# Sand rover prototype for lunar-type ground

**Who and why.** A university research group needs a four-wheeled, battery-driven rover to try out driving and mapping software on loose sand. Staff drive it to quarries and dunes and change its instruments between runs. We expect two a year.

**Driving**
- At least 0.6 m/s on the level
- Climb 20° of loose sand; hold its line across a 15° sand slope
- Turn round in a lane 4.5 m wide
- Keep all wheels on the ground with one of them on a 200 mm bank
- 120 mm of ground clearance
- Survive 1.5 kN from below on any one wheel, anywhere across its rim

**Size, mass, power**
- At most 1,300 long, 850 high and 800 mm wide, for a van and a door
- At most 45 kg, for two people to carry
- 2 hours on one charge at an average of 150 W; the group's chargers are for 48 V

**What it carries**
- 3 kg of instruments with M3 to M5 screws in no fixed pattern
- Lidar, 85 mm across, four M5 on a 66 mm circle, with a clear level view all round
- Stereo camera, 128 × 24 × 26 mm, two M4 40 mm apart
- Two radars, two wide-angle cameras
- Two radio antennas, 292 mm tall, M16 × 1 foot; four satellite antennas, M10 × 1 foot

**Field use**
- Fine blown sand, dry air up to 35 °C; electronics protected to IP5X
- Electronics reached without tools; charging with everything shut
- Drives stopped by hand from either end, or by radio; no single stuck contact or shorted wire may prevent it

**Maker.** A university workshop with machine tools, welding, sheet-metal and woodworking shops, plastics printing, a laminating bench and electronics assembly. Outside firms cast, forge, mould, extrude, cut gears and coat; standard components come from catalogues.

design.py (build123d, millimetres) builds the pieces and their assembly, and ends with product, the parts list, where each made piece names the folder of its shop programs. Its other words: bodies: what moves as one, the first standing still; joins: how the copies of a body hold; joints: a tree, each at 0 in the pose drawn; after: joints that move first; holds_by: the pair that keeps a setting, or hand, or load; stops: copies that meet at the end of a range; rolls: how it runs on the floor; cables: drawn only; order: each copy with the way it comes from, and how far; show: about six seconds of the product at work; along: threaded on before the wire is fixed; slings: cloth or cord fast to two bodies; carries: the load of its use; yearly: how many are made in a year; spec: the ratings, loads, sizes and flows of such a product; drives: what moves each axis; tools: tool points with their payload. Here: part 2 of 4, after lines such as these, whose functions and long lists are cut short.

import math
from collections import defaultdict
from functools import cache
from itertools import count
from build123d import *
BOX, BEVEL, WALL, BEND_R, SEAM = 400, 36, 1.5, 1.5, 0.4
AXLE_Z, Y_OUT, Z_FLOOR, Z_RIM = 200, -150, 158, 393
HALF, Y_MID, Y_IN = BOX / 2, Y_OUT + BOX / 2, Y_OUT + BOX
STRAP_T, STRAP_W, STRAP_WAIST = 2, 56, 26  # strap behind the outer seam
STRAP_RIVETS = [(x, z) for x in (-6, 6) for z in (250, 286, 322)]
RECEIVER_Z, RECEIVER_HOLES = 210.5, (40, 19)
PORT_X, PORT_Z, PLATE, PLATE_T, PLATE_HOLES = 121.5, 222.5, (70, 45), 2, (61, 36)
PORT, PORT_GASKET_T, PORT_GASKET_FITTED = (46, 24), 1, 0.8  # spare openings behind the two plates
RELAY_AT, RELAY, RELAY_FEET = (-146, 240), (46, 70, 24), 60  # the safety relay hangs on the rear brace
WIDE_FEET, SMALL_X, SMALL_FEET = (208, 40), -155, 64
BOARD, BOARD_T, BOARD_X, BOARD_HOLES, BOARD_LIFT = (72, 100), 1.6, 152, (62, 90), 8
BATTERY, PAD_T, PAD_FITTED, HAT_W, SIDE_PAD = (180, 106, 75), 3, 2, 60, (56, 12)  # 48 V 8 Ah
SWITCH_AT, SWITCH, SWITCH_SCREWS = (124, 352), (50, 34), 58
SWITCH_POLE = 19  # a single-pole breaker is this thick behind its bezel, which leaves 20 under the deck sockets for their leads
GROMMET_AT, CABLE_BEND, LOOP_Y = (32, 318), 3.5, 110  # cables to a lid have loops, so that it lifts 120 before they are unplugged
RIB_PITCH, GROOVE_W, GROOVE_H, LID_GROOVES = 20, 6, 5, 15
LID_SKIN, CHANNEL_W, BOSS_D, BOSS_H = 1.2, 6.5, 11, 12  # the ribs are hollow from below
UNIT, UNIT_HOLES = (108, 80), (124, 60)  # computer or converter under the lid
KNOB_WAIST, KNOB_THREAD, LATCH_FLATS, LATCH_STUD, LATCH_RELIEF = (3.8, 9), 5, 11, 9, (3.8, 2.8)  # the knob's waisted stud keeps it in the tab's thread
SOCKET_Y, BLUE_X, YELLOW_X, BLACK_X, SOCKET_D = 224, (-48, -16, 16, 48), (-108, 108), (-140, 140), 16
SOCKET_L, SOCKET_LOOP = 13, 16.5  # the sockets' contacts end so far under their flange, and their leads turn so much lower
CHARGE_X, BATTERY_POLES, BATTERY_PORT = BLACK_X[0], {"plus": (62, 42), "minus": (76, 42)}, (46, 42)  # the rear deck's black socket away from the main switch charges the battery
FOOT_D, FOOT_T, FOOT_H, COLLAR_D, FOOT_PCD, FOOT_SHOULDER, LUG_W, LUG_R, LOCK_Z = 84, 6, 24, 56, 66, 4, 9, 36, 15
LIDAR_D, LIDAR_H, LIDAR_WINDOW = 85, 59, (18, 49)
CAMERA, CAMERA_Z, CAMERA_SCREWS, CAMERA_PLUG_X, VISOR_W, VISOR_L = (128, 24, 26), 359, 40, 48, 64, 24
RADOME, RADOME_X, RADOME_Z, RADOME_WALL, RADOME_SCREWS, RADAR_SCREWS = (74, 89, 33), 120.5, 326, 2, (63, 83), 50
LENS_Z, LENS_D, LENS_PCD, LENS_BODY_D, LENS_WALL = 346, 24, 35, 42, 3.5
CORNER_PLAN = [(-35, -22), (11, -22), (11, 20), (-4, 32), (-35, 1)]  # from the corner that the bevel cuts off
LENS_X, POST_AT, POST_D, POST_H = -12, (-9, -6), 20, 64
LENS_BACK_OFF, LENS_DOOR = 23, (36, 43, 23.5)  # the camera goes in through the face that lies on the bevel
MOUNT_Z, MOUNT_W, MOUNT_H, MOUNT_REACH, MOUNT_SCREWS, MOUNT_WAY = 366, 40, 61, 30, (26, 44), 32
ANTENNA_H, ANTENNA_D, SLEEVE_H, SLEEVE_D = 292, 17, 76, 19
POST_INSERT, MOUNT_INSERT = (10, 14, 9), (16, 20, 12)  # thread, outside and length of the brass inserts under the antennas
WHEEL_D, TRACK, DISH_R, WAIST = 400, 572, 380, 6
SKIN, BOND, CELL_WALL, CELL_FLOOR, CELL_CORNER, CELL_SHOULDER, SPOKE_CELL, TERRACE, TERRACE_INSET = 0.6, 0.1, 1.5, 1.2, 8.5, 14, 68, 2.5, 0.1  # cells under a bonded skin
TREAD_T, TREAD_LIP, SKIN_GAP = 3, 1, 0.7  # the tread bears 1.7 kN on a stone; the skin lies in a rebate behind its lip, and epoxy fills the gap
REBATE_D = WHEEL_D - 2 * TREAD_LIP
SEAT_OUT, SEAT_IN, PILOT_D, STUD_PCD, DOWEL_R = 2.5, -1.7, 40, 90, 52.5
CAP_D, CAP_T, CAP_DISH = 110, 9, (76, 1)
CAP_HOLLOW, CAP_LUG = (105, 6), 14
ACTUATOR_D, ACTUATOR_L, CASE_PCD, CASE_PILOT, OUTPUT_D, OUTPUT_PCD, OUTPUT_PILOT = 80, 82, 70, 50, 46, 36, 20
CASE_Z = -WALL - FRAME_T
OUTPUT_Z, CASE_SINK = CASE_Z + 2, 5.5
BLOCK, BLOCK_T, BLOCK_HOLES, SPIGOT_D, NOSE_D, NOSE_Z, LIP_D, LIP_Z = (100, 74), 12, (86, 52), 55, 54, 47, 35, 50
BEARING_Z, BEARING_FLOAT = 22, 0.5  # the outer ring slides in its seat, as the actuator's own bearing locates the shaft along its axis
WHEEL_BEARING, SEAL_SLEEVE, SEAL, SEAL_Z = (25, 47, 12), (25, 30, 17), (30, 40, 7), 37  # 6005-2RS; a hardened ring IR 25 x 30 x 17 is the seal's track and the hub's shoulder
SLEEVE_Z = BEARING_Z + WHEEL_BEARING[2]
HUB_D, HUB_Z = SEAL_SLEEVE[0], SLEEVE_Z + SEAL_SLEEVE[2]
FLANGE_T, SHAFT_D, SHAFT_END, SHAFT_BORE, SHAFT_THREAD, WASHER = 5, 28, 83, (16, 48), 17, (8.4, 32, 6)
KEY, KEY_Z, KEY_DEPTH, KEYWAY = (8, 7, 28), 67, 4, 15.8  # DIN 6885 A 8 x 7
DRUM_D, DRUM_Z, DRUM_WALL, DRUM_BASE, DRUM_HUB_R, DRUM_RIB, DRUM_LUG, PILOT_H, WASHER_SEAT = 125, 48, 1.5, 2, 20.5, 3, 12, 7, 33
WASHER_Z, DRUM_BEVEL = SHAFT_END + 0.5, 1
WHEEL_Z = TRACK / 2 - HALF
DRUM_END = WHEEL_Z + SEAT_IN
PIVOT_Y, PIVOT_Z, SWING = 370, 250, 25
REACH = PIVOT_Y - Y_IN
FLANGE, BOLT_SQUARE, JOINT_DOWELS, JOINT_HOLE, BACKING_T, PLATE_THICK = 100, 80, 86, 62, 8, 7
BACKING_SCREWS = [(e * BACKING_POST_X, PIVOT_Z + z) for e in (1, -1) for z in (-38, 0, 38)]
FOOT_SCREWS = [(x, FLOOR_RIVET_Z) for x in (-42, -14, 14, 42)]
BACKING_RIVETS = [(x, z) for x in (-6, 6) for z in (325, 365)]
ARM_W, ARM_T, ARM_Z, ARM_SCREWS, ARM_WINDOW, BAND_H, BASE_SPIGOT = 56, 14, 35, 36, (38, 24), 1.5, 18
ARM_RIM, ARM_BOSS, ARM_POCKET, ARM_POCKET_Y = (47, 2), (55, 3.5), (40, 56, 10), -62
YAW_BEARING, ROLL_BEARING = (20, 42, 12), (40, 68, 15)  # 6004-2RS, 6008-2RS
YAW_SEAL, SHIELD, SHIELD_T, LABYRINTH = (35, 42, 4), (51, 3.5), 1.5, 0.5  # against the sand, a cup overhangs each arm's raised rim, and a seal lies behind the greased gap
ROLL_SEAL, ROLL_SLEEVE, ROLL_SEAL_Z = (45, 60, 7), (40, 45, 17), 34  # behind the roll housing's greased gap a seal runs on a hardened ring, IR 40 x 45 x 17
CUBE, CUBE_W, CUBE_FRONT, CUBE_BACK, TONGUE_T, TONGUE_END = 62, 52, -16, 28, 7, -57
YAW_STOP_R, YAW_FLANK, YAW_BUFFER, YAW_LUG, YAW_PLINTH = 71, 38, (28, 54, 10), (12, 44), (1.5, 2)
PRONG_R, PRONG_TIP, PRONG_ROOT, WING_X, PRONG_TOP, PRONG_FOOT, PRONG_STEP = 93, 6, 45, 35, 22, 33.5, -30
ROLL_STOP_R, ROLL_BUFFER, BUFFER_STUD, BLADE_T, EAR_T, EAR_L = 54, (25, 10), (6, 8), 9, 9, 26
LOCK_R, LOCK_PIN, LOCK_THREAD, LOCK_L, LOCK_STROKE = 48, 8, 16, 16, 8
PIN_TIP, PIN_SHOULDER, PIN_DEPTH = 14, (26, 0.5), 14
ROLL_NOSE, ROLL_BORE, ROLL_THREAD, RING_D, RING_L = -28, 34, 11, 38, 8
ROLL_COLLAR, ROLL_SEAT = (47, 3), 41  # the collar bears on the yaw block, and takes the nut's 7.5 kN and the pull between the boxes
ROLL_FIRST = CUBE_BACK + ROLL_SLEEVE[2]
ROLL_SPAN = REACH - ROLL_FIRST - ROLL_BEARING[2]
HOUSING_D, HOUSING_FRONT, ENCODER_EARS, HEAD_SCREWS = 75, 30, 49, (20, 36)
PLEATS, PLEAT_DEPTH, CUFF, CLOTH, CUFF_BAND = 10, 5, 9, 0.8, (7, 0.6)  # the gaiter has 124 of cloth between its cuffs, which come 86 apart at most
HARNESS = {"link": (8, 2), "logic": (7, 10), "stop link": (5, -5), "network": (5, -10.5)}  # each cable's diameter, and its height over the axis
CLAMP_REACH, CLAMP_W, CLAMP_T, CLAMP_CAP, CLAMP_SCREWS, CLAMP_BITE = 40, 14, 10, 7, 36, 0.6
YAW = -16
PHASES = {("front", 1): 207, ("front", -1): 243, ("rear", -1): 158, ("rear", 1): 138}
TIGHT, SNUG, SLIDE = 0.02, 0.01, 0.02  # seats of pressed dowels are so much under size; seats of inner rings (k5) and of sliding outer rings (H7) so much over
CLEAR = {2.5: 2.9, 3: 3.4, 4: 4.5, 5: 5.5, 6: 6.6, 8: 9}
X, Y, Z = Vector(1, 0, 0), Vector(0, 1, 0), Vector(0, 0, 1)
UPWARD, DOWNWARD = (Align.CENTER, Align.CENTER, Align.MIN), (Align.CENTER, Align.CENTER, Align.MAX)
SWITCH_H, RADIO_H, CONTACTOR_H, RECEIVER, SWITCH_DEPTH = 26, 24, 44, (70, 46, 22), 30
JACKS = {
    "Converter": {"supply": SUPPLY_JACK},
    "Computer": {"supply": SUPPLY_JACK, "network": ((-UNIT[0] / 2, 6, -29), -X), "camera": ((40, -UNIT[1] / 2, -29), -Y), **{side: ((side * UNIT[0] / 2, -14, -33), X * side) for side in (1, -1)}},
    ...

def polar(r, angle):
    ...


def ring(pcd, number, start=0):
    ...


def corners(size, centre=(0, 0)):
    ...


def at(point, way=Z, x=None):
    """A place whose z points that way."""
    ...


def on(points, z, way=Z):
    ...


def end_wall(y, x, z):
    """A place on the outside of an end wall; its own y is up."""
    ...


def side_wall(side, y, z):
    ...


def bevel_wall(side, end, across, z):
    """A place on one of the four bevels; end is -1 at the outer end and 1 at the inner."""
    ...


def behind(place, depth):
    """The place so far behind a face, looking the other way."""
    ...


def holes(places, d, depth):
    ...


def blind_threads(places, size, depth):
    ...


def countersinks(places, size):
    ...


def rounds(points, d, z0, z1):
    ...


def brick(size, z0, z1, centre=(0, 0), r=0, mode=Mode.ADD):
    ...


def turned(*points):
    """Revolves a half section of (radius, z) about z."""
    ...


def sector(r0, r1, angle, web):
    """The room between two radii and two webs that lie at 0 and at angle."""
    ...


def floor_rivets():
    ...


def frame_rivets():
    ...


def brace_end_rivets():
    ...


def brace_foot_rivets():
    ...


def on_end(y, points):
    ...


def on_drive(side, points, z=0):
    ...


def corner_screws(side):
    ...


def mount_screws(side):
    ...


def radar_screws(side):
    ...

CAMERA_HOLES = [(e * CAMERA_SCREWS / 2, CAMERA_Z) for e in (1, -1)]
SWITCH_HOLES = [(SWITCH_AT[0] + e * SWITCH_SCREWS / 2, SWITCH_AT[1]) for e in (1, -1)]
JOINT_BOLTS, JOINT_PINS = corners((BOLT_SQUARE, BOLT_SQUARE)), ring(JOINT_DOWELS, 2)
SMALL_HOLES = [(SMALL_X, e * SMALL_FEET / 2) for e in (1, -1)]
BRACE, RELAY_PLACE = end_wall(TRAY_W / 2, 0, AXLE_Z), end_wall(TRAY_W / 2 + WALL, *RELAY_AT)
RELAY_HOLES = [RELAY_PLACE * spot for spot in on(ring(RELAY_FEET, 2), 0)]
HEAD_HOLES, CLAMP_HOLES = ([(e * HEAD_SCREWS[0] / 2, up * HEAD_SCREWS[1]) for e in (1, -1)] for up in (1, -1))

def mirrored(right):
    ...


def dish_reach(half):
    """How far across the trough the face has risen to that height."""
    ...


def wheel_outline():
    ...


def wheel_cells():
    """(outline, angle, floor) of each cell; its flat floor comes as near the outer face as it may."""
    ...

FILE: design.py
@cache
def wheel_steps():
    """(outline, floor before, its own floor) of the terraces by which the cells' floors follow the outer face, as far as the cutter finds room. Each stands off the wall above it, to clear the shank."""
    steps = []
    for cell, angle, floor in wheel_cells():
        for k in count(1):
            start, inset = floor + (k - 1) * TERRACE, CELL_CORNER + k * TERRACE_INSET
            edge = dish_reach(start + TERRACE + CELL_FLOOR) + CELL_CORNER
            with BuildSketch() as s:
                add(cell, rotation=angle)
                offset(amount=-inset)
                span = s.sketch.bounding_box()
                if edge > max(span.max.X, -span.min.X) - 1:
                    break
                Rectangle(2 * edge, WHEEL_D, mode=Mode.SUBTRACT)
                offset(amount=CELL_CORNER)
            steps.append((s.sketch, start, start + TERRACE))
    return steps


def inner_trough(radius, mode):
    with Locations(at((0, 0, -WAIST / 2 - DISH_R), X)):
        Cylinder(radius, 2 * WHEEL_D, mode=mode)


@cache
def make_wheel():
    with BuildPart() as rebate:
        Cylinder(REBATE_D / 2, 70, align=DOWNWARD)
        inner_trough(DISH_R + SKIN + BOND, Mode.INTERSECT)
    with BuildPart() as p:
        extrude(wheel_outline(), amount=70, both=True)
        with Locations(at((0, 0, WAIST / 2 + DISH_R), Y)):
            Cylinder(DISH_R, 2 * WHEEL_D, mode=Mode.SUBTRACT)
        inner_trough(DISH_R, Mode.SUBTRACT)
        add(rebate.part, mode=Mode.SUBTRACT)
        holes(on([(0, 0)], SEAT_OUT, -Z), CAP_D + 1, 20)
        holes(on([(0, 0)], SEAT_IN), DRUM_D + 1, 20)
        for points, d in (([(0, 0)], PILOT_D), (ring(STUD_PCD, 4), CLEAR[6]), ([(DOWEL_R, 0)], 5.1)):
            holes(on(points, SEAT_OUT), d, WAIST)
        extrude([(Pos(0, 0, floor) * Rot(0, 0, angle) * cell).face() for cell, angle, floor in wheel_cells()], amount=-130, dir=Z, mode=Mode.SUBTRACT)
        extrude([(Pos(0, 0, start) * outline).face() for outline, start, floor in wheel_steps()], amount=TERRACE, dir=Z, mode=Mode.SUBTRACT)
    return p.part


@cache
def skin_outline():
    with BuildSketch() as s:
        add(wheel_outline())
        Circle(REBATE_D / 2 - SKIN_GAP, mode=Mode.INTERSECT)
    return s.sketch


@cache
def make_wheel_skin():
    with BuildPart() as p:
        extrude(skin_outline(), amount=-70, dir=Z)
        inner_trough(DISH_R + SKIN, Mode.INTERSECT)
        inner_trough(DISH_R, Mode.SUBTRACT)
        holes(on([(0, 0)], 0), DRUM_D + 1, 20)
    return p.part


@cache
def cap_hollow():
    with BuildSketch() as s:
        Circle(CAP_HOLLOW[0] / 2)
        with PolarLocations(STUD_PCD / 2 + 10, 4):
            SlotCenterToCenter(20, CAP_LUG, mode=Mode.SUBTRACT)
        fillet(s.vertices().filter_by(lambda v: Vector(v).length > CAP_HOLLOW[0] / 2 - 0.1), 5.5)
    return s.sketch


@cache
def make_hub_cap():
    r, (dished, shallow) = CAP_D / 2, CAP_DISH
    with BuildPart() as p:
        turned((0, 0), (r - 0.5, 0), (r, 0.5), (r, CAP_T - 2.5), (r - 2.5, CAP_T), (dished / 2, CAP_T), (dished / 2, CAP_T - shallow), (0, CAP_T - shallow))
        extrude(cap_hollow(), amount=CAP_HOLLOW[1], dir=Z, mode=Mode.SUBTRACT)
        holes(on(ring(STUD_PCD, 4), CAP_T), CLEAR[6], CAP_T)
    return p.part


@cache
def drum_pockets():
    """Four ribs stay, each with a boss for a stud; the first boss runs out to the rim, and takes the dowel too."""
    with BuildSketch() as s:
        with PolarLocations(0, 4):
            add(sector(DRUM_HUB_R, DRUM_D / 2 - DRUM_WALL, 90, DRUM_RIB))
        with PolarLocations(STUD_PCD / 2, 4):
            Circle(DRUM_LUG / 2, mode=Mode.SUBTRACT)
        with Locations((STUD_PCD / 2, 0)):
            Rectangle(DRUM_D / 2, DRUM_LUG, align=(Align.MIN, Align.CENTER), mode=Mode.SUBTRACT)
        offset(amount=-5.5)
        offset(amount=5.5)
    return s.sketch


@cache
def make_hub_drum():
    r, bore, pilot, end = DRUM_D / 2, HUB_D / 2, PILOT_D / 2 - 0.015, DRUM_END + PILOT_H
    with BuildPart() as p:
        turned((bore + 0.5, HUB_Z), (LIP_D / 2 + 0.75, HUB_Z), (LIP_D / 2 + 0.75, DRUM_Z), (r - 2, DRUM_Z), (r, DRUM_Z + 2), (r, DRUM_END - DRUM_BEVEL), (r - DRUM_BEVEL, DRUM_END),
               (pilot, DRUM_END), (pilot, end - 1), (pilot - 1, end), (WASHER_SEAT / 2, end), (WASHER_SEAT / 2, WASHER_Z), (bore, WASHER_Z), (bore, HUB_Z + 0.5))
        extrude(Pos(0, 0, DRUM_Z + DRUM_BASE) * drum_pockets(), amount=40, dir=Z, mode=Mode.SUBTRACT)
        brick((KEYWAY, KEY[0]), DRUM_Z, end, (KEYWAY / 2, 0), mode=Mode.SUBTRACT)
        blind_threads(on(ring(STUD_PCD, 4), DRUM_END), 6, 14)
        holes(on([(DOWEL_R, 0)], DRUM_END), 5 - TIGHT, 8)
        holes(on([(DOWEL_R, 0)], DRUM_END), 4.8, 8.6)
    return p.part


@cache
def make_shaft_washer():
    """Its screw, at 16 N m, clamps hub, sleeve and inner ring against the shaft's shoulder."""
    return tube(*WASHER)


def shaft_outline():
    """(radius, z) of the drive shaft's outside, from the flange to the wheel's end. Only the bearing's own seat is tight."""
    seat, hub, flange = (WHEEL_BEARING[0] + SNUG) / 2, HUB_D / 2 - 0.01, OUTPUT_Z + FLANGE_T
    return [(OUTPUT_D / 2, flange), (SHAFT_D / 2, flange), (SHAFT_D / 2, BEARING_Z), (seat, BEARING_Z), (seat, SLEEVE_Z - 1), (hub, SLEEVE_Z - 0.5), (hub, SHAFT_END - 0.8), (hub - 0.8, SHAFT_END)]


@cache
def make_drive_shaft():
    pilot, bore = OUTPUT_PILOT / 2 - 0.01, SHAFT_BORE[0] / 2
    with BuildPart() as p:
        turned((0, SHAFT_BORE[1]), (bore, SHAFT_BORE[1]), (bore, OUTPUT_Z - 2.5), (pilot - 0.5, OUTPUT_Z - 2.5), (pilot, OUTPUT_Z - 2), (pilot, OUTPUT_Z), (OUTPUT_D / 2, OUTPUT_Z),
               *shaft_outline(), (0, SHAFT_END))
        holes(on(ring(OUTPUT_PCD, 6), OUTPUT_Z + FLANGE_T), CLEAR[4], FLANGE_T)
        blind_threads(on([(0, 0)], SHAFT_END), 8, SHAFT_THREAD)
        with BuildSketch(Plane.YZ.offset(HUB_D / 2 - KEY_DEPTH)):
            with Locations((0, KEY_Z)):
                SlotOverall(KEY[2], KEY[0], rotation=90)
        extrude(amount=KEY[1], mode=Mode.SUBTRACT)
    return p.part


def housing_bore():
    """(radius, z) of the drive housing's inside, from the actuator's pilot to the dust lip."""
    seat, shoulder, mouth, lip = (WHEEL_BEARING[1] + SLIDE) / 2, SLEEVE_Z + BEARING_FLOAT, CASE_Z + 0.2, SEAL[0] / 2 + 0.5
    return [(CASE_PILOT / 2 + 0.4, mouth), (CASE_PILOT / 2, mouth + 0.4), (CASE_PILOT / 2, OUTPUT_Z + 0.5), (seat + 0.5, OUTPUT_Z + 0.5), (seat + 0.5, BEARING_Z - 2), (seat, BEARING_Z - 1), (seat, shoulder),
            (SEAL[1] / 2 + 0.7, shoulder), (SEAL[1] / 2, SEAL_Z - 0.5), (SEAL[1] / 2, SEAL_Z + SEAL[2]), (lip, SEAL_Z + SEAL[2]), (lip, LIP_Z)]


@cache
def make_drive_housing():
    mouth = CASE_Z + 0.2
    with BuildPart() as p:
        brick(BLOCK, 0, BLOCK_T, r=4)
        holes(on([(0, 0)], BLOCK_T), NOSE_D - 2, BLOCK_T)
        turned(*housing_bore(), (LIP_D / 2, LIP_Z), (LIP_D / 2, NOSE_Z), (NOSE_D / 2 - 1, NOSE_Z), (NOSE_D / 2, NOSE_Z - 1), (NOSE_D / 2, 0), (SPIGOT_D / 2, 0), (SPIGOT_D / 2, mouth + 0.5), (SPIGOT_D / 2 - 0.5, mouth))
        holes(on(ring(CASE_PCD, 6), BLOCK_T), CLEAR[4], BLOCK_T)
        holes(on(ring(CASE_PCD, 6), BLOCK_T), 8, CASE_SINK)
        holes(on(corners(BLOCK_HOLES), BLOCK_T), 5, BLOCK_T)
    return p.part


# ---------------------------------------------------------------- centre joint
ARM_L = REACH - PLATE_THICK
ARM_HOLES = corners((ARM_SCREWS, 2 * ARM_Z + ARM_T))
BAND = (ARM_W + 4, 2 * ARM_Z)
PIN_TRACK, SHIELD_HOLE, SHIELD_BORE = YAW_SEAL[2] + LABYRINTH, PIN_TIP + 0.2, ARM_RIM[0] + 2 * LABYRINTH
YAW_FACE = CUBE / 2 + SHIELD_T + PIN_TRACK + PIN_SHOULDER[1] - ARM_Z
YAW_SEAT, ARM_TOP, LUG_H = YAW_FACE + YAW_BEARING[2], ARM_T + ARM_BOSS[1], YAW_PLINTH[1] + YAW_BUFFER[2]
BLADE_ROOT, BLADE_TIP, BLADE_END = HOUSING_D / 2 + 2, ROLL_STOP_R + EAR_L / 2, HOUSING_FRONT + EAR_L
BLADE_TAPER = [(WING_X, CUBE_FRONT), (BLADE_TIP, CUBE_BACK)]
BUFFER_SEATS = [Rot(0, 0, e * SWING) * at((ROLL_STOP_R, e * (BLADE_T / 2 + ROLL_BUFFER[1]), HOUSING_FRONT + EAR_L / 2), -Y * e) for e in (1, -1)]


@cache
def make_fork_base():
    with BuildPart() as p:
        brick((FLANGE, FLANGE), 0, PLATE_THICK, r=8)
        brick(BAND, PLATE_THICK, PLATE_THICK + BAND_H)
        rounds([(0, 0)], ROLL_BEARING[0], PLATE_THICK, BASE_SPIGOT)
        for points, d in (([(0, 0)], ROLL_BORE), (JOINT_BOLTS, CLEAR[8]), (JOINT_PINS, 6 - TIGHT), (ARM_HOLES, CLEAR[6])):
            holes(on(points, BASE_SPIGOT), d, BASE_SPIGOT)
        countersinks(on(ARM_HOLES, 0, -Z), 6)
    return p.part


def fork_arm(upper):
    """Its origin is on the yaw axis, in the face that looks at the yaw block. Bearing and seal are pressed into one seat (N7), whose rim stands above the sand on the arm."""
    mouth, lug_r = on([(0, 0)], -ARM_RIM[1], -Z), (YAW_LUG[1] - YAW_FLANK) / 2
    with BuildPart() as p:
        with BuildSketch():
            Circle(ARM_W / 2)
            Rectangle(ARM_W, ARM_L, align=(Align.CENTER, Align.MAX))
        extrude(amount=ARM_T)
        rounds([(0, 0)], ARM_RIM[0], -ARM_RIM[1], 0)
        rounds([(0, 0)], ARM_BOSS[0], ARM_T, ARM_TOP)
        holes(mouth, YAW_BEARING[1] - TIGHT, ARM_RIM[1] + YAW_SEAT)
        holes(mouth, YAW_BEARING[1] - 7, ARM_RIM[1] + YAW_SEAT + 1)
        with Locations((0, 0, -ARM_RIM[1])):
            Cone(YAW_BEARING[1] / 2 + 0.3, YAW_BEARING[1] / 2 - 0.1, 0.4, align=UPWARD, mode=Mode.SUBTRACT)
        blind_threads([at((e * ARM_SCREWS / 2, -ARM_L, ARM_T / 2), -Y) for e in (1, -1)], 6, 16)
        if upper:
            brick(ARM_WINDOW, 0, ARM_T, (0, -LOCK_R - LOCK_THREAD - ARM_WINDOW[1] / 2), 8, Mode.SUBTRACT)
            holes(on([(0, -LOCK_R)], ARM_T), LOCK_THREAD, ARM_T)
            holes(on([(0, 0)], ARM_TOP), 12, ARM_TOP)
            blind_threads(on(ring(ENCODER_EARS, 2), ARM_TOP), 3, 8)
        else:
            brick([size + 2 * YAW_PLINTH[0] for size in YAW_LUG], -YAW_PLINTH[1], 0, (0, -YAW_STOP_R), lug_r + YAW_PLINTH[0])
            brick(YAW_LUG, -LUG_H, 0, (0, -YAW_STOP_R), lug_r)
            brick(ARM_POCKET[:2], ARM_T - ARM_POCKET[2], ARM_T, (0, ARM_POCKET_Y), 8, Mode.SUBTRACT)
    return p.part


@cache
def make_upper_fork_arm():
    return fork_arm(True)


@cache
def make_lower_fork_arm():
    return fork_arm(False)


@cache
def make_yaw_buffer():
    """A ring round the lower arm's lug. Each prong covers the whole of one flank, 38 x 10."""
    with BuildPart() as p:
        brick(YAW_BUFFER[:2], 0, YAW_BUFFER[2], r=(YAW_BUFFER[1] - YAW_FLANK) / 2)
        brick(YAW_LUG, 0, YAW_BUFFER[2], r=(YAW_LUG[1] - YAW_FLANK) / 2, mode=Mode.SUBTRACT)
    return p.part


@cache
def block_section():
    """The yaw block across the roll axis: cube, blade, and the wings that carry the prongs."""
    with BuildSketch() as s:
        Rectangle(CUBE_W, CUBE)
        Rectangle(BLADE_TIP, BLADE_T, align=(Align.MIN, Align.CENTER))
        with Locations((0, CUBE / 2)):
            Rectangle(2 * PRONG_ROOT, CUBE / 2 - PRONG_TOP, align=(Align.CENTER, Align.MAX))
        fillet(s.vertices().filter_by(lambda v: abs(abs(v.X) - CUBE_W / 2) < 0.1 and v.Y > -BLADE_T), 8.5)
    return s.sketch


@cache
def prong_plan():
    """Wings and prongs as x and z of the yaw block. At the stop, a prong's inner face lies on the buffer's flank."""
    flank, (cos, sin) = YAW_BUFFER[0] / 2, polar(1, SWING)
    tip = [(side * cos + PRONG_R * sin, side * sin - PRONG_R * cos) for side in (flank, flank + PRONG_TIP)]
    with BuildSketch() as s:
        Polygon(*mirrored([((flank - CUBE_FRONT * sin) / cos, CUBE_FRONT), *tip, (PRONG_ROOT, CUBE_FRONT), (WING_X, CUBE_BACK)]), align=None)
        fillet(s.vertices().filter_by(lambda v: abs(v.Y - CUBE_FRONT) < 0.1), 6.5)
    return s.sketch


@cache
def make_yaw_block():
    """Its z runs along the roll axis, and its y down. Two prongs meet the yaw buffer, the blade the roll buffers; the locking pin rides on the tongue at any steering angle, until its hole comes."""
    h, plan, (heel, shoulder) = CUBE / 2, Plane.XZ.offset(-PRONG_FOOT), BLADE_TAPER
    with BuildPart() as p:
        extrude(Pos(0, 0, CUBE_FRONT) * block_section(), amount=CUBE_BACK - CUBE_FRONT, dir=Z)
        with Locations((0, PRONG_TOP, 0)):
            Box(2 * PRONG_ROOT, h, 2 * CUBE, align=(Align.CENTER, Align.MIN, Align.CENTER), mode=Mode.SUBTRACT)
        extrude(plan * prong_plan(), amount=PRONG_FOOT - PRONG_TOP, dir=-Y)
        brick((2 * BLADE_TIP, h), PRONG_STEP, CUBE_BACK, (0, 1.5 * h), mode=Mode.SUBTRACT)
        brick((BLADE_TIP - BLADE_ROOT, BLADE_T), CUBE_BACK, BLADE_END, ((BLADE_TIP + BLADE_ROOT) / 2, 0))
        with BuildSketch(Plane.XZ):
            Polygon(heel, (BLADE_TIP, CUBE_FRONT), shoulder, align=None)
        extrude(amount=BLADE_T, both=True, mode=Mode.SUBTRACT)
        brick((CUBE_W, TONGUE_T), TONGUE_END, CUBE_FRONT, (0, TONGUE_T / 2 - h))
        holes(on([(0, 0)], CUBE_BACK), ROLL_SEAT, CUBE_BACK - CUBE_FRONT)
        holes([at((0, h, 0), Y)], PIN_TIP, CUBE)
        holes([at((0, -h, -LOCK_R), -Y)], LOCK_PIN + 0.2, TONGUE_T)
    return p.part


def pin_outline():
    """(radius, z) from the tip, by way of the seal's track and the inner ring's shoulder, to the end of the journal."""
    tip, start, track, journal = PIN_TIP / 2 + TIGHT, -PIN_DEPTH - SHIELD_T, YAW_SEAL[0] / 2, (YAW_BEARING[0] - SLIDE) / 2
    collar, face = PIN_SHOULDER[0] / 2, PIN_TRACK + PIN_SHOULDER[1]
    end = face + YAW_BEARING[2]
    return [(tip - 0.3, start), (tip, start + 0.6), (tip, 0), (track, 0), (track, PIN_TRACK - 0.5), (track - 0.3, PIN_TRACK), (collar, PIN_TRACK), (collar, face),
            (journal, face), (journal, end - 0.6), (journal - 0.6, end)]


@cache
def make_yaw_pin():
    """Pressed into the block, over the sand shield; its tip goes through the roll shaft's wall with play, and only keeps the shaft from turning. The upper one carries the encoder's magnet."""
    start, end = pin_outline()[0][1], pin_outline()[-1][1]
    with BuildPart() as p:
        turned((0, start), *pin_outline(), (0, end))
        holes(on([(0, 0)], end), 6.1, 3)
    return p.part


@cache
def make_sand_shield():
    with BuildPart() as p:
        add(tube(SHIELD_HOLE, *SHIELD))
        holes(on([(0, 0)], SHIELD[1]), SHIELD_BORE, SHIELD[1] - SHIELD_T)
    return p.part


def roll_outline():
    r, thread, end = ROLL_BEARING[0] / 2, REACH + ROLL_THREAD, REACH + ROLL_THREAD + RING_L
    collar, front, seat = ROLL_COLLAR[0] / 2, CUBE_FRONT - ROLL_COLLAR[1], ROLL_SEAT / 2 - 0.01
    return [(r - 0.7, ROLL_NOSE), (r - 0.01, ROLL_NOSE + 0.7), (r - 0.01, front), (collar, front), (collar, CUBE_FRONT), (seat, CUBE_FRONT), (seat, CUBE_BACK - 3), (r, CUBE_BACK - 1),
            (r, thread - 1), (RING_D / 2, thread), (RING_D / 2, end - 0.5), (RING_D / 2 - 0.5, end)]


@cache
def make_roll_shaft():
    """M40 x 1.5 behind the bearings, for a KM8 locknut that is tightened to 60 N m."""
    with BuildPart() as p:
        turned((ROLL_BORE / 2, ROLL_NOSE), *roll_outline(), (ROLL_BORE / 2, roll_outline()[-1][1]))
        holes([at((0, CUBE / 2, 0), Y)], PIN_TIP + 0.2, CUBE)
    return p.part


def roll_housing_bore():
    """(radius, z) from the flange, by way of the bearings' and the seal's seat, to the gap round the sleeve."""
    seat, seal, mouth, gap = ROLL_BEARING[1] / 2, ROLL_SEAL[1] / 2, ROLL_SEAL_Z + ROLL_SEAL[2], ROLL_SLEEVE[1] / 2 + LABYRINTH
    return [(seat + 0.5, REACH), (seat, REACH - 0.5), (seat, ROLL_FIRST), (seal + 0.7, ROLL_FIRST), (seal + 0.7, mouth + 2), (seal, mouth + 0.5), (seal, ROLL_SEAL_Z), (gap, ROLL_SEAL_Z), (gap, HOUSING_FRONT)]


@cache
def make_roll_housing():
    """Each of its two ears carries a buffer, whose face lies on the yaw block's blade at the stop."""
    with BuildPart() as p:
        with BuildSketch(Plane.XY.offset(HOUSING_FRONT)) as s:
            Circle(HOUSING_D / 2)
            for e in (1, -1):
                with Locations(Rot(0, 0, e * SWING) * Pos(BLADE_TIP / 2, e * (BLADE_T / 2 + ROLL_BUFFER[1] + EAR_T / 2))):
                    Rectangle(BLADE_TIP, EAR_T)
            fillet(s.vertices().filter_by(lambda v: v.X > 0 and math.hypot(v.X, v.Y) < HOUSING_D / 2 + 0.1), 4.5)
        extrude(amount=EAR_L)
        rounds([(0, 0)], HOUSING_D, HOUSING_FRONT, REACH)
        brick((FLANGE, FLANGE), REACH - PLATE_THICK, REACH, r=12)
        with BuildSketch(Plane.XZ):
            Polygon(*roll_housing_bore(), (0, HOUSING_FRONT), (0, REACH), align=None)
        revolve(axis=Axis.Z, mode=Mode.SUBTRACT)
        holes(on(JOINT_BOLTS, REACH), CLEAR[8], PLATE_THICK)
        holes(on(JOINT_PINS, REACH), 6 - TIGHT, PLATE_THICK)
        holes(BUFFER_SEATS, BUFFER_STUD[0], EAR_T)
    return p.part


def tube(bore, outside, length):
    with BuildPart() as p:
        Cylinder(outside / 2, length, align=UPWARD)
        holes(on([(0, 0)], length), bore, length)
    return p.part


@cache
def make_bearing_spacer():
    return tube(ROLL_BEARING[1] - 4, ROLL_BEARING[1] - 0.1, ROLL_SPAN - ROLL_BEARING[2])


@cache
def make_inner_spacer():
    """The nut clamps both inner rings, this spacer, the seal's sleeve and the yaw block against the shaft's collar."""
    return tube(ROLL_BEARING[0] + 0.2, ROLL_BEARING[0] + 6, ROLL_SPAN - ROLL_BEARING[2])


def clamp_jaw(x0, x1, screw_hole):
    """One half of the clamp that grips the four cables behind the joint. Its z = 0 is the backing plate, its y up."""
    with BuildPart() as p:
        brick((x1 - x0, CLAMP_SCREWS + 10), CLAMP_REACH - CLAMP_W / 2, CLAMP_REACH + CLAMP_W / 2, ((x0 + x1) / 2, 0))
        for d, up in HARNESS.values():
            holes([Pos(0, up, CLAMP_REACH + CLAMP_W)], d - CLAMP_BITE, 2 * CLAMP_W)
        holes([at((x1, e * CLAMP_SCREWS / 2, CLAMP_REACH), X) for e in (1, -1)], screw_hole, x1 - x0)
    return p.part


@cache
def make_harness_clamp():
    foot = -HEAD_SCREWS[1]
    with BuildPart() as p:
        add(clamp_jaw(-CLAMP_T, 0, 2.8))
        brick((6, -foot - CLAMP_SCREWS / 2), CLAMP_REACH - CLAMP_W / 2, CLAMP_REACH + CLAMP_W / 2, (-3, (foot - CLAMP_SCREWS / 2) / 2 - 4))
        brick((12, 10), 0, CLAMP_REACH + CLAMP_W / 2, (0, foot))
        brick((HEAD_SCREWS[0] + 10, 10), 0, 4, (0, foot), 2)
        holes(on(CLAMP_HOLES, 4), CLEAR[3], 4)
    return p.part


@cache
def make_clamp_cap():
    return clamp_jaw(0, CLAMP_CAP, 4)

# ---------------------------------------------------------------- standard parts
def hexagon(flats, z0, z1, mode=Mode.ADD):
    with BuildSketch(Plane.XY.offset(z0)) as s:
        RegularPolygon(flats / 2, 6, major_radius=False)
    extrude(s.sketch, amount=z1 - z0, dir=Z, mode=mode)


def shank(d, length):
    tip = min(0.12 * d, 0.6)
    return [(0, -length), (d / 2 - tip, -length), (d / 2, tip - length)]


@cache
def make_cap_screw(d, length):
    r, key = {3: (2.75, 2.5), 4: (3.5, 3), 5: (4.25, 4), 8: (6.5, 6)}[d]
    with BuildPart() as p:
        turned(*shank(d, length), (d / 2, 0), (r, 0), (r, 0.9 * d), (r - 0.1 * d, d), (0, d))
        hexagon(key, 0.45 * d, d, Mode.SUBTRACT)
    return p.part


@cache
def make_button_screw(d, length):
    r, high, key = {2.5: (2.35, 1.4, 1.5), 3: (2.85, 1.65, 2), 4: (3.8, 2.2, 2.5), 8: (7, 4.4, 5)}[d]
    with BuildPart() as p:
        turned(*shank(d, length), (d / 2, 0), (r, 0), (r, 0.15 * high), (0.8 * r, 0.62 * high), (0.5 * r, high), (0, high))
        hexagon(key, 0.4 * high, high, Mode.SUBTRACT)
    return p.part


@cache
def make_countersunk_screw(d, length):
    with BuildPart() as p:
        turned(*shank(d, length), (d / 2, -0.62 * d), (1.12 * d, 0), (0, 0))
        hexagon({3: 2, 6: 4}[d], -0.44 * d, 0, Mode.SUBTRACT)
    return p.part


@cache
def make_tapping_screw(d, length):
    with BuildPart() as p:
        turned((0, -length), (0.1 * d, -length), (d / 2, 0.8 * d - length), (d / 2, 0), (0.94 * d, 0), (0.94 * d, 0.48 * d), (0.64 * d, 0.83 * d), (0, 0.83 * d))
    return p.part


@cache
def make_set_screw(d, length):
    with BuildPart() as p:
        turned(*shank(d, length), (d / 2, 0), (0, 0))
        hexagon(d / 2, -d / 2, 0, Mode.SUBTRACT)
    return p.part


@cache
def make_stud(d, length):
    with BuildPart() as p:
        turned(*shank(d, length), (d / 2, 0), (0, 0))
    return p.part


@cache
def make_rivet(d, grip):
    r, high = 0.875 * d, 0.6 * d
    head = [(r, 0), (0.7 * r, 0.7 * high), (0.25 * r, high), (0, high)]
    with BuildPart() as p:
        turned((d / 2, 0), *head, *[(x, -grip - z) for x, z in head[::-1]], (d / 2, -grip))
    return p.part


@cache
def make_lock_nut(d):
    flats, high, top = {6: (10, 5.2, 7), 8: (13, 6.8, 9.2)}[d]
    with BuildPart() as p:
        hexagon(flats, 0, high)
        turned((0, high), (0.47 * flats, high), (0.4 * flats, top), (0, top))
        holes(on([(0, 0)], top), d, top)
    return p.part


@cache
def make_thin_nut(d, flats, high):
    with BuildPart() as p:
        hexagon(flats, 0, high)
        holes(on([(0, 0)], high), d, high)
    return p.part


@cache
def make_clinch_nut(d):
    neck, body, high = {3: (4.2, 6.3, 1.5), 4: (5.4, 7.9, 2)}[d]
    with BuildPart() as p:
        turned((d / 2, -0.9), (neck / 2, -0.9), (neck / 2, 0), (body / 2, 0), (body / 2, high), (d / 2, high))
    return p.part


@cache
def make_standoff():
    with BuildPart() as p:
        turned((1.5, 0), (2.1, 0), (2.1, BOARD_LIFT), (1.5, BOARD_LIFT))
    return p.part


@cache
def make_dowel(d, length):
    with BuildPart() as p:
        Cylinder(d / 2, length, align=UPWARD)
        chamfer(p.edges().filter_by(GeomType.CIRCLE), d / 10)
    return p.part


@cache
def make_sleeve(bore, outside, length):
    return tube(bore, outside, length)


@cache
def make_bearing_ring(size, outer):
    bore, outside, width = size
    split = bore + round(0.32 * (outside - bore))
    with BuildPart() as p:
        add(tube(split + 0.6, outside, width) if outer else tube(bore, split, width))
        chamfer(p.edges().filter_by(GeomType.CIRCLE).group_by(SortBy.RADIUS)[-outer], 0.6)
    return p.part


@cache
def make_key():
    with BuildPart() as p:
        with BuildSketch():
            SlotOverall(KEY[2], KEY[0])
        extrude(amount=KEY[1])
    return p.part


@cache
def make_shaft_seal(size):
    """Its dust lip is at the top. Grease fills the room between the two lips."""
    shaft, deep, wide = size[0] / 2, (size[1] - size[0]) / 2, size[2]
    section = [(1, 0), (1, 1), (0, 1), (0, 0.93), (0.2, 0.57), (0, 0.29), (0.2, 0.07), (0.44, 0.07), (0.44, 0.71), (0.74, 0.71), (0.74, 0)]
    with BuildPart() as p:
        turned(*[(shaft + deep * across, wide * along) for across, along in section])
    return p.part


@cache
def make_seal_sleeve(size):
    with BuildPart() as p:
        add(tube(*size))
        chamfer(p.edges().filter_by(GeomType.CIRCLE), 0.3)
    return p.part


@cache
def make_roll_buffer():
    (d, high), (stud, length) = ROLL_BUFFER, BUFFER_STUD
    with BuildPart() as p:
        turned(*shank(stud, length), (stud / 2, 0), (d / 2, 0), (d / 2, high), (0, high))
    return p.part


@cache
def make_gaiter_clamp():
    """As pinched shut, with its ear toward +x."""
    (wide, thick), bore = CUFF_BAND, ROLL_BEARING[0] + 1.5 * CLOTH
    with BuildPart() as p:
        with BuildSketch():
            Circle(bore / 2 + thick)
            with Locations((bore / 2 + 1, 0)):
                RectangleRounded(5, 7, 1.5)
                RectangleRounded(5 - 2 * thick, 7 - 2 * thick, 1.5 - thick, mode=Mode.SUBTRACT)
            Circle(bore / 2 + thick)
            Circle(bore / 2, mode=Mode.SUBTRACT)
        extrude(amount=wide / 2, both=True)
    return p.part


@cache
def make_roll_nut():
    with BuildPart() as p:
        turned((20, 0), (24.25, 0), (29, 2.5), (29, 9), (20, 9))
        with PolarLocations(29, 4):
            Box(5, 6, 20, mode=Mode.SUBTRACT)
    return p.part


@cache
def make_magnet():
    with BuildPart() as p:
        Cylinder(3, 3, align=UPWARD)
    return p.part


# ---------------------------------------------------------------- bought units
def jacks(unit, d=11):
    """Collars that take the cables' plugs, each with a slot for the plug's key."""
    with Locations(*[at(point, way) for point, way in JACKS[unit].values()]):
        Cylinder(d / 2, 5, align=UPWARD)
        Cylinder(d / 2 - 1.8, 5, align=UPWARD, mode=Mode.SUBTRACT)
        Box(2, d / 2 - 0.8, 5, align=(Align.CENTER, Align.MIN, Align.MIN), mode=Mode.SUBTRACT)


@cache
def make_actuator_case():
    """Motor, brake, two encoders and driver lie behind the strain-wave gear; the bore is 9.5."""
    r, back, out = ACTUATOR_D / 2, CASE_Z - ACTUATOR_L, OUTPUT_D / 2 + 0.3
    with BuildPart() as p:
        turned((4.75, back), (r - 4, back), (r - 2, back + 2), (r - 2, back + 24), (r, back + 24), (r, CASE_Z - 30), (r - 1, CASE_Z - 30), (r - 1, CASE_Z - 28), (r, CASE_Z - 28), (r, CASE_Z),
               (CASE_PILOT / 2 - 0.01, CASE_Z), (CASE_PILOT / 2 - 0.01, OUTPUT_Z), (out, OUTPUT_Z), (out, OUTPUT_Z - 16), (4.75, OUTPUT_Z - 16))
        rounds([(0, 22)], 14, back - 10, back)
        holes(on(ring(CASE_PCD, 6), CASE_Z), 4, 10)
    return p.part


@cache
def make_actuator_output():
    with BuildPart() as p:
        rounds([(0, 0)], OUTPUT_D, OUTPUT_Z - 15.7, OUTPUT_Z)
        holes(on([(0, 0)], OUTPUT_Z), 9.5, 16)
        holes(on([(0, 0)], OUTPUT_Z), OUTPUT_PILOT, 3)
        holes(on(ring(OUTPUT_PCD, 6), OUTPUT_Z), 4, 9)
    return p.part


@cache
def make_gaiter():
    """A clamp holds each cuff."""
    r, turn, folds = ROLL_BEARING[0] / 2, Rot(0, 0, YAW), 2 * PLEATS
    nose, heading = (turn * Pos(0, ROLL_NOSE, 0)).position, (turn * Pos(Y)).position
    line = Edge.make_spline([Vector(0, BASE_SPIGOT - REACH, 0), nose], [Y, heading])
    rings = [(line @ 0 - Y * CUFF, Y, r), *[(line @ (k / folds), line % (k / folds), r - PLEAT_DEPTH * (k % 2)) for k in range(folds + 1)], (nose + heading * CUFF, heading, r)]
    with BuildPart() as p:
        for wall, mode in ((CLOTH, Mode.ADD), (0, Mode.SUBTRACT)):
            loft([Face(Wire.make_circle(radius + wall, Plane(centre, x_dir=Z, z_dir=way))) for centre, way, radius in rings], ruled=True, mode=mode)
    return p.part


@cache
def make_yaw_encoder():
    with BuildPart() as p:
        with BuildSketch():
            SlotCenterToCenter(ENCODER_EARS, 7)
            Circle(14)
        extrude(amount=2)
        rounds([(0, 0)], 28, 0, 13)
        rounds([(0, 0)], 11.9, -2, 0)
        holes(on(ring(ENCODER_EARS, 2), 2), CLEAR[3], 2)
    return p.part


@cache
def make_read_head():
    with BuildPart() as p:
        brick((28, 13), 0, 8, (0, HEAD_SCREWS[1] - 1.5), 2)
        holes(on(HEAD_HOLES, 8), CLEAR[3], 8)
    return p.part


@cache
def make_plunger_body():
    with BuildPart() as p:
        rounds([(0, 0)], LOCK_THREAD, 1 - LOCK_L, 12)
        hexagon(19, 0, 6)
        holes(on([(0, 0)], 12), LOCK_PIN + 0.1, LOCK_L + 12)
    return p.part


@cache
def make_plunger_pin():
    """Pulled up into its rest position, so that the joint steers."""
    r, knob = LOCK_PIN / 2, 12 + LOCK_STROKE
    with BuildPart() as p:
        turned((0, -LOCK_L), (r - 0.6, -LOCK_L), (r, 0.6 - LOCK_L), (r, knob), (9, knob), (9, knob + 8), (15.5, knob + 11), (15.5, knob + 15), (0, knob + 18))
    return p.part


def eared_box(unit, size, high, screws, span):
    """A case on z = 0 with two mounting ears, 2 thick."""
    with BuildPart() as p:
        brick(size, 0, high, r=4)
        chamfer(p.edges().group_by(Axis.Z)[-1], 1.5)
        brick(span, 0, 2, r=4)
        holes(on(screws, 2), CLEAR[4], 2)
        jacks(unit)
    return p.part


def lid_unit(unit, high):
    """Hangs from the lid's bosses at z = 0, with its hot face up against the thermal pad."""
    with BuildPart() as p:
        brick(UNIT, -high, BOSS_H - GROOVE_H - LID_SKIN - 0.8, r=4)
        brick((UNIT_HOLES[0] + 12, UNIT[1]), -2, 0, r=4)
        holes(on(corners(UNIT_HOLES), 0), CLEAR[4], 2)
        jacks(unit)
    return p.part


@cache
def make_computer():
    return lid_unit("Computer", 42)


@cache
def make_converter():
    return lid_unit("Converter", 24)


@cache
def make_thermal_pad():
    with BuildPart() as p:
        brick((UNIT[0] - 8, UNIT[1] - 14), 0, 1, r=3)
    return p.part


@cache
def make_network_switch():
    return eared_box("Network switch", (180, 84), SWITCH_H, corners(WIDE_FEET), (WIDE_FEET[0] + 14, 56))


@cache
def make_radio():
    return eared_box("Radio", (66, 50), RADIO_H, [(0, y) for _, y in SMALL_HOLES], (24, SMALL_FEET + 14))


@cache
def make_contactor():
    with BuildPart() as p:
        add(eared_box("Contactor", (42, 48), CONTACTOR_H, [(0, y) for _, y in SMALL_HOLES], (20, SMALL_FEET + 14)))
        rounds([(0, 11), (0, -11)], 10, CONTACTOR_H, CONTACTOR_H + 8)
    return p.part


@cache
def make_safety_relay():
    return eared_box("Safety relay", RELAY[:2], RELAY[2], ring(RELAY_FEET, 2), (RELAY_FEET + 14, 20))


@cache
def make_battery():
    with BuildPart() as p:
        Box(*BATTERY, align=UPWARD)
        chamfer(p.edges(), 3)
        rounds([*BATTERY_POLES.values(), BATTERY_PORT], 10, BATTERY[2], BATTERY[2] + 6)
    return p.part


@cache
def make_receiver():
    with BuildPart() as p:
        brick(RECEIVER[:2], 0, RECEIVER[2], r=3)
        jacks("Receiver")
        holes(on(corners(RECEIVER_HOLES), 0, -Z), 4, 9)
    return p.part


@cache
def make_main_switch():
    """Its z = 0 is the outside of the wall; the rocker lies inside a guard."""
    with BuildPart() as p:
        brick((SWITCH_SCREWS + 8, SWITCH[1] + 6), -WALL - 2, -WALL, r=2)
        brick((SWITCH_SCREWS + 8, SWITCH_POLE), -WALL - SWITCH_DEPTH, -WALL, r=2)
        jacks("Main switch")
        brick(SWITCH, -WALL, 8, r=3)
        brick((SWITCH[0] - 8, SWITCH[1] - 8), 2, 8, r=2, mode=Mode.SUBTRACT)
        with Locations(Pos(0, 0, 2) * Rot(0, 10, 0)):
            Box(30, 18, 6)
        holes(on(ring(SWITCH_SCREWS, 2), -WALL), 3, 9)
    return p.part


@cache
def make_stop_button():
    with BuildPart() as p:
        brick((27, 27), 0, 2.5, r=3)
        brick((24, 24), 2.5, 11, r=4)
        chamfer(p.edges().group_by(Axis.Z)[-1], 1)
        rounds([(0, 0)], 22, -16, 0)
        rounds([(0, 0)], 19, -32, -16)
    return p.part


def capped_socket(cap, high, hinged):
    """The cap is either smooth, with its hinge toward +y, or fluted."""
    r = SOCKET_D / 2
    with BuildPart() as p:
        turned((0, -SOCKET_L), (r - 1, -SOCKET_L), (r - 1, -9), (r, -9), (r, 0), (cap / 2 - 2, 0), (cap / 2 - 2, 3), (cap / 2, 3), (cap / 2, high - 2), (cap / 2 - 1.5, high - 0.5), (0, high))
        if hinged:
            brick((8, 10), 0, high - 3, (0, cap / 2), 2)
        else:
            with Locations((0, 0, 3)):
                with PolarLocations(cap / 2 + 1.2, 8, 22.5):
                    Cylinder(2.5, high, align=UPWARD, mode=Mode.SUBTRACT)
    return p.part


@cache
def make_socket():
    return capped_socket(29, 14, True)


@cache
def make_black_socket():
    return capped_socket(23, 11, False)


@cache
def make_gland():
    with BuildPart() as p:
        turned((2.3, -6), (4, -6), (4, 0), (5.5, 0), (5.5, 8), (3.8, 11), (2.3, 11))
        hexagon(11.4, 0, 3)
        holes(on([(0, 0)], 3), 4.6, 3)
    return p.part


@cache
def make_blanking_plug():
    with BuildPart() as p:
        brick((22, 16), 0, 2, r=1.5)
        rounds([(0, 0)], 8, -6, 0)
    return p.part


@cache
def make_grommet(hole, bore):
    r = hole / 2
    with BuildPart() as p:
        turned((bore / 2, -WALL - 1.5), (r + 1, -WALL - 1.5), (r + 1, -WALL), (r, -WALL), (r, 0), (r + 1.5, 0), (r + 1.5, 1.5), (bore / 2, 1.5))
    return p.part


@cache
def make_knob():
    d, waist = KNOB_WAIST
    with BuildPart() as p:
        turned(*shank(5, waist + KNOB_THREAD), (2.5, -waist), (d / 2, -waist), (d / 2, 0), (7, 0), (6.5, 10), (9, 13), (15, 16), (15, 19.5), (12, 22), (0, 22.5))
        with PolarLocations(17.5, 7):
            Cylinder(4, 60, mode=Mode.SUBTRACT)
    return p.part


@cache
def make_marker():
    with BuildPart() as p:
        turned((0, 0), (5.5, 0), (5.5, 2.5), (3, 4), (3, 8), (0, 8))
        with Locations((0, 0, 14.5)):
            Sphere(9)
    return p.part


@cache
def make_lidar_body():
    r, (low, high) = LIDAR_D / 2, LIDAR_WINDOW
    with BuildPart() as p:
        turned((0, 0), (r, 0), (r, low), (r - 3, low), (r - 3, high), (r, high), (r, LIDAR_H - 1), (r - 1, LIDAR_H), (0, LIDAR_H))
        holes(on(ring(FOOT_PCD, 4, 45), 0, -Z), 5, 12)
        jacks("Lidar")
    return p.part


@cache
def make_stereo_camera():
    wide, high, deep = CAMERA
    with BuildPart() as p:
        with BuildSketch():
            SlotOverall(wide, high)
        extrude(amount=deep)
        chamfer(p.edges().group_by(Axis.Z)[0] + p.edges().group_by(Axis.Z)[-1], 1.5)
        holes(on([(x, 0) for x in (-47.5, -12, 14, 47.5)], deep), 11, 1)
        holes(on(ring(CAMERA_SCREWS, 2), 0, -Z), 4, 9)
        jacks("Stereo camera", 9)
    return p.part


@cache
def make_radar():
    with BuildPart() as p:
        brick((48, 70), 0, 20, r=3)
        holes(on(ring(RADAR_SCREWS, 2, 90), 0, -Z), 3, 9)
        jacks("Radar")
    return p.part


@cache
def make_corner_camera():
    """Its z = 0 lies behind the bracket's front wall."""
    r, front = LENS_D / 2, LENS_WALL + 3
    with BuildPart() as p:
        turned((0, -7), (LENS_BODY_D / 2, -7), (LENS_BODY_D / 2, 0), (r, 0), (r, front - 1), (r - 1, front), (r - 4, front), (r - 5, front - 1.5), (3.5, front - 1.5), (2, front), (0, front + 0.3))
        holes(on(ring(LENS_PCD, 4), 0), 2.5, 6)
    return p.part


@cache
def make_satellite_antenna():
    with BuildPart() as p:
        turned((0, -8), (5, -8), (5, 0), (11, 0), (16.5, 6), (16.5, 16), (15.5, 17), (15.5, 39), (14, 41), (0, 41))
    return p.part


@cache
def make_antenna_sleeve():
    """Its foot screws into the mount, M16 x 1."""
    with BuildPart() as p:
        turned((0, -10), (8, -10), (8, 0), (SLEEVE_D / 2 + 1, 0), (SLEEVE_D / 2 + 1, 14), (SLEEVE_D / 2, 15), (SLEEVE_D / 2, SLEEVE_H), (0, SLEEVE_H))
        holes(on([(0, 0)], SLEEVE_H), ANTENNA_D + 0.1, 30)
    return p.part


@cache
def make_antenna_rod():
    r = ANTENNA_D / 2
    with BuildPart() as p:
        turned((0, SLEEVE_H - 30), (r, SLEEVE_H - 30), (r, ANTENNA_H - 16), (r + 0.7, ANTENNA_H - 16), (r + 0.7, ANTENNA_H - 1), (r - 0.3, ANTENNA_H), (0, ANTENNA_H))
    return p.part


# ---------------------------------------------------------------- layout: where each copy lies, and when it goes in
places, joins, cables = defaultdict(list), [], []
bodies = defaultdict(list, front=[])
PIVOT = Pos(0, PIVOT_Y, PIVOT_Z)
LINK = PIVOT * Rot(0, 0, YAW)
ROLL = LINK * at((0, 0, 0), Y)
FRAMES = {"front": Pos(0, 0, 0), "rear": LINK * Rot(0, 0, 180) * PIVOT.inverse()}
WHEELS = {("front", 1): "front left wheel", ("front", -1): "front right wheel", ("rear", -1): "rear left wheel", ("rear", 1): "rear right wheel"}
FLIP = Rot(0, 180, 0)


def xyz(vector):
    return [round(v, 5) + 0 for v in vector]


def heading(place, way=Z):
    return (place * Pos(way)).position - place.position


def lifted(spots, by):
    return [spot * Pos(0, 0, by) for spot in spots]


def copy_of(piece, body, place):
    places[piece].append(place)
    bodies[body].append(f"{piece}-{len(places[piece])}")
    return bodies[body][-1]


class Bench:
    """What is put together in one place, step by step. Spots are given in its frame."""

    def __init__(self, name, body, frame):
        self.name, self.body, self.frame, self.steps = name, body, frame, []

    def put(self, piece, *spots, way=Z, travel=30, body=None, **joined):
        """Each copy comes from that way of its own. press=, glue= and the like name what it is joined to."""
        copies, rounds_of_work = [], defaultdict(list)
        for spot in spots or [Pos(0, 0, 0)]:
            copies.append(copy_of(piece, body or self.body, self.frame * spot))
            rounds_of_work[tuple(xyz(heading(self.frame * spot, way)))].append(copies[-1])
        self.steps += [{"put": same, "from": list(side), "travel": travel} for side, same in rounds_of_work.items()]
        joins.extend([copy, other, kind] for kind, other in joined.items() for copy in copies)
        return copies[-1]

    def pair(self, fixed, moving, spot, moves, way=Z, travel=30):
        """A bought unit in two parts, of which the second belongs to another body."""
        copies = [copy_of(fixed, self.body, self.frame * spot[0]), copy_of(moving, moves, self.frame * spot[-1])]
        self.steps.append({"put": copies, "from": xyz(heading(self.frame * spot[0], way)), "travel": travel})
        return copies

    def take(self, other, *moves, **first):
        """What another bench has built comes in; the moves lead from its place outward."""
        self.steps += [{"group": other.name, "steps": other.steps}, {"put": ["@" + other.name], **first, "path": [xyz(heading(self.frame, move)) for move in moves]}]


def riveted_box(box):
    bench, front = Bench(f"{box} box", box, FRAMES[box]), box == "front"
    floor = bench.put("Floor", Pos(0, Y_MID, Z_FLOOR))
    for side in (1, -1):
        half = Bench(f"{box} shell {side + 1}", box, bench.frame)
        shells[box, side] = half.put(f"{box.capitalize()} {WHEELS[box, side].split()[1]} shell")
        if front:
            half.put("Clinch nut M3", *[behind(p, WALL) for p in on_end(Y_OUT, corners(PLATE_HOLES, (side * PORT_X, PORT_Z)))], press=shells[box, side])
        bench.take(half, X * side * 220)
    bench.put("Rivet 3x3", *floor_rivets())
    for side, piece in ((1, "Side frame"), (-1, "Opposite side frame")):
        bench.put(piece, *on_drive(side, [(0, 0)], CASE_Z), way=Y, travel=240)
    bench.put("Rivet 3x5.5", *frame_rivets())
    truss = Bench(f"{box} brace", box, bench.frame)
    brace = truss.put("Axle brace", BRACE)
    if not front:
        truss.put("Clinch nut M4", *[behind(p, WALL) for p in RELAY_HOLES], press=brace)
    bench.take(truss, Z * 240)
    bench.put("Rivet 3x3", *brace_foot_rivets(), *brace_end_rivets())
    beads = [copy_of("Corner sealant", box, bench.frame * Pos(0, Y_MID, Z_FLOOR + WALL) * Rot(0, 0, 90 * k)) for k in range(4)]
    bench.steps.append({"put": beads, "in_place": "poured"})
    joins.extend([bead, floor, "glue"] for bead in beads)
    bench.put("Seam strap", end_wall(Y_OUT, 0, 0) * Pos(0, 0, -WALL - STRAP_T), way=Y, travel=240)
    bench.put("Rivet 3x3.5", *on_end(Y_OUT, STRAP_RIVETS))
    bench.put("Backing plate", end_wall(Y_IN, 0, PIVOT_Z) * Pos(0, 0, -WALL - BACKING_T), way=Y, travel=240)
    bench.put("Button screw M4x10", *on_end(Y_IN, BACKING_SCREWS + FOOT_SCREWS))
    bench.put("Rivet 3x4.5", *on_end(Y_IN, BACKING_RIVETS))
    return bench


def drive_frames(box, side):
    """The drive's place on the side wall, and the same place turned with the wheel."""
    fixed, (up, forward) = FRAMES[box] * side_wall(side, 0, AXLE_Z), polar(1, PHASES[box, side])
    return fixed, fixed * Rot(0, 0, math.degrees(math.atan2(up, forward * side * (-1 if box == "front" else 1))))


def fit_drive(bench, box, side):
    wheel, (fixed, turning), wall = WHEELS[box, side], drive_frames(box, side), side_wall(side, 0, AXLE_Z)
    nose = Bench(f"{wheel} housing", box, fixed)
    housing = nose.put("Drive housing")
    nose.put("Shaft seal", Pos(0, 0, SEAL_Z), way=-Z, travel=55, press=housing)
    bench.take(nose, X * side * 20)
    bench.put("Cap screw M5x16", *[behind(p, -CASE_Z) for p in on_drive(side, corners(BLOCK_HOLES))])
    motor = Bench(f"{wheel} actuator", box, fixed)
    actuators[wheel] = motor.pair("Actuator case", "Actuator output", [Pos(0, 0, 0), fixed.inverse() * turning], wheel)
    motor.body, motor.frame = wheel, turning
    shaft = motor.put("Drive shaft")
    motor.put("Cap screw M4x12", *on(ring(OUTPUT_PCD, 6), OUTPUT_Z + FLANGE_T), travel=90)
    # A tube on the inner ring, drawn by the shaft's own thread, pulls the bearing on: no force goes through its balls or the actuator's
    motor.body = box
    inner = motor.pair("Wheel bearing outer ring", "Wheel bearing inner ring", [Pos(0, 0, BEARING_Z)], wheel, travel=70)[1]
    bench.take(motor, X * side * -(SHAFT_END + 8), Z * 260)
    bench.put("Cap screw M4x20", *on_drive(side, ring(CASE_PCD, 6), BLOCK_T - CASE_SINK), travel=50)
    joins.append([inner, shaft, "press"])


def fit_wheel(bench, box, side):
    wheel, turning = WHEELS[box, side], drive_frames(box, side)[1]
    hub, out = Bench(wheel, wheel, turning), Z * 100
    hub.put("Seal sleeve", Pos(0, 0, SLEEVE_Z), travel=60)
    hub.put("Key", at((HUB_D / 2 - KEY_DEPTH, 0, KEY_Z), X, Z), travel=15)
    drum = hub.put("Hub drum", travel=50)
    hub.put("Shaft washer", Pos(0, 0, WASHER_Z))
    hub.put("Button screw M8x20", Pos(0, 0, WASHER_Z + WASHER[2]))
    hub.put("Dowel 5x12", Pos(DOWEL_R, 0, DRUM_END - 8), press=drum)
    hub.put("Stud M6x40", *on(ring(STUD_PCD, 4), DRUM_END + 26))
    disc = Bench(f"{wheel} disc", wheel, turning * Pos(0, 0, WHEEL_Z))
    treads[wheel] = disc.put("Wheel")
    disc.put("Wheel skin", way=-Z, travel=80, glue=treads[wheel])
    hub.take(disc, out)
    hub.put("Hub cap", Pos(0, 0, WHEEL_Z + SEAT_OUT), travel=80)
    hub.put("Lock nut M6", *on(ring(STUD_PCD, 4), WHEEL_Z + SEAT_OUT + CAP_T), travel=70)
    bench.steps += hub.steps


def fit_sensors(bench, box):
    front = box == "front"
    bench.put("Receiver", behind(end_wall(Y_OUT, 0, RECEIVER_Z), WALL + STRAP_T), way=-Y, travel=220)
    bench.put("Receiver screw M4x10", *on_end(Y_OUT, corners(RECEIVER_HOLES, (0, RECEIVER_Z))))
    for side in (1, -1):
        post = Bench(f"{box} corner {side + 1}", box, bench.frame * Pos(side * HALF, Y_OUT, LENS_Z))
        bracket = post.put(f"{WHEELS[box, side].split()[1].capitalize()} {'lens' if front else 'post'} bracket")
        post.put("Insert M10x1", Pos(side * POST_AT[0], POST_AT[1], POST_H - POST_INSERT[2]), glue=bracket)
        if front:
            lens = at((side * LENS_X, CORNER_PLAN[0][1], 0), -Y)
            camera = copy_of("Corner camera", box, post.frame * lens * Pos(0, 0, -LENS_WALL))
            post.steps.append({"put": [camera], "path": [xyz(Y * LENS_BACK_OFF), xyz(Vector(-side, 1) * 32)]})
            post.put("Button screw M2.5x8", *[lens * Pos(x, y) for x, y in ring(LENS_PCD, 4)])
        post.put("Satellite antenna", Pos(side * POST_AT[0], POST_AT[1], POST_H))
        bench.put("Grommet", bevel_wall(side, -1, 0, LENS_Z))
        bench.take(post, Vector(side, -1) * 30)
        bench.put("Tapping screw 3.5x13", *[behind(p, WALL) for p in corner_screws(side)])
    if not front:
        bench.put("Main switch", end_wall(Y_IN, *SWITCH_AT), way=-Z)
        bench.put("Button screw M3x8", *on_end(Y_IN, SWITCH_HOLES))
        return
    eye = end_wall(Y_OUT, 0, CAMERA_Z)
    bench.put("Grommet", end_wall(Y_OUT, CAMERA_PLUG_X, CAMERA_Z))
    bench.put("Camera visor", eye)
    bench.put("Stereo camera", eye * Pos(0, 0, WALL))
    bench.put("Cap screw M4x12", *[behind(p, WALL + STRAP_T) for p in on_end(Y_OUT, CAMERA_HOLES)])
    bench.put("Small grommet", end_wall(Y_IN, *GROMMET_AT))
    for side in (1, -1):
        dome, foot = end_wall(Y_OUT, side * RADOME_X, RADOME_Z), bevel_wall(side, 1, 0, MOUNT_Z) * Pos(0, 0, MOUNT_REACH) * Rot(-90, 0, 0)
        bench.put("Radar", dome)
        bench.put("Button screw M3x8", *[behind(p, WALL) for p in radar_screws(side)])
        bench.put("Radome", dome, travel=40)
        bench.put("Tapping screw 3.5x13", *[behind(dome * Pos(x, y), WALL) for x, y in corners(RADOME_SCREWS)])
        bench.put("Port gasket", end_wall(Y_OUT, side * PORT_X, PORT_Z))
        bench.put("Port cover", end_wall(Y_OUT, side * PORT_X, PORT_Z) * Pos(0, 0, PORT_GASKET_FITTED))
        bench.put("Button screw M3x6", *lifted(on_end(Y_OUT, corners(PLATE_HOLES, (side * PORT_X, PORT_Z))), PORT_GASKET_FITTED + PLATE_T))
        bench.put("Grommet", bevel_wall(side, 1, 0, MOUNT_Z - MOUNT_WAY))
        bench.put("Insert M16x1", foot * Pos(0, 0, -MOUNT_INSERT[2]), glue=bench.put("Antenna mount", foot, way=-Y))
        bench.put("Tapping screw 3.5x13", *[behind(p, WALL) for p in mount_screws(side)])
        joins.append([*bench.pair("Antenna sleeve", "Antenna rod", [foot], box), "glue"])  # bonded as sold
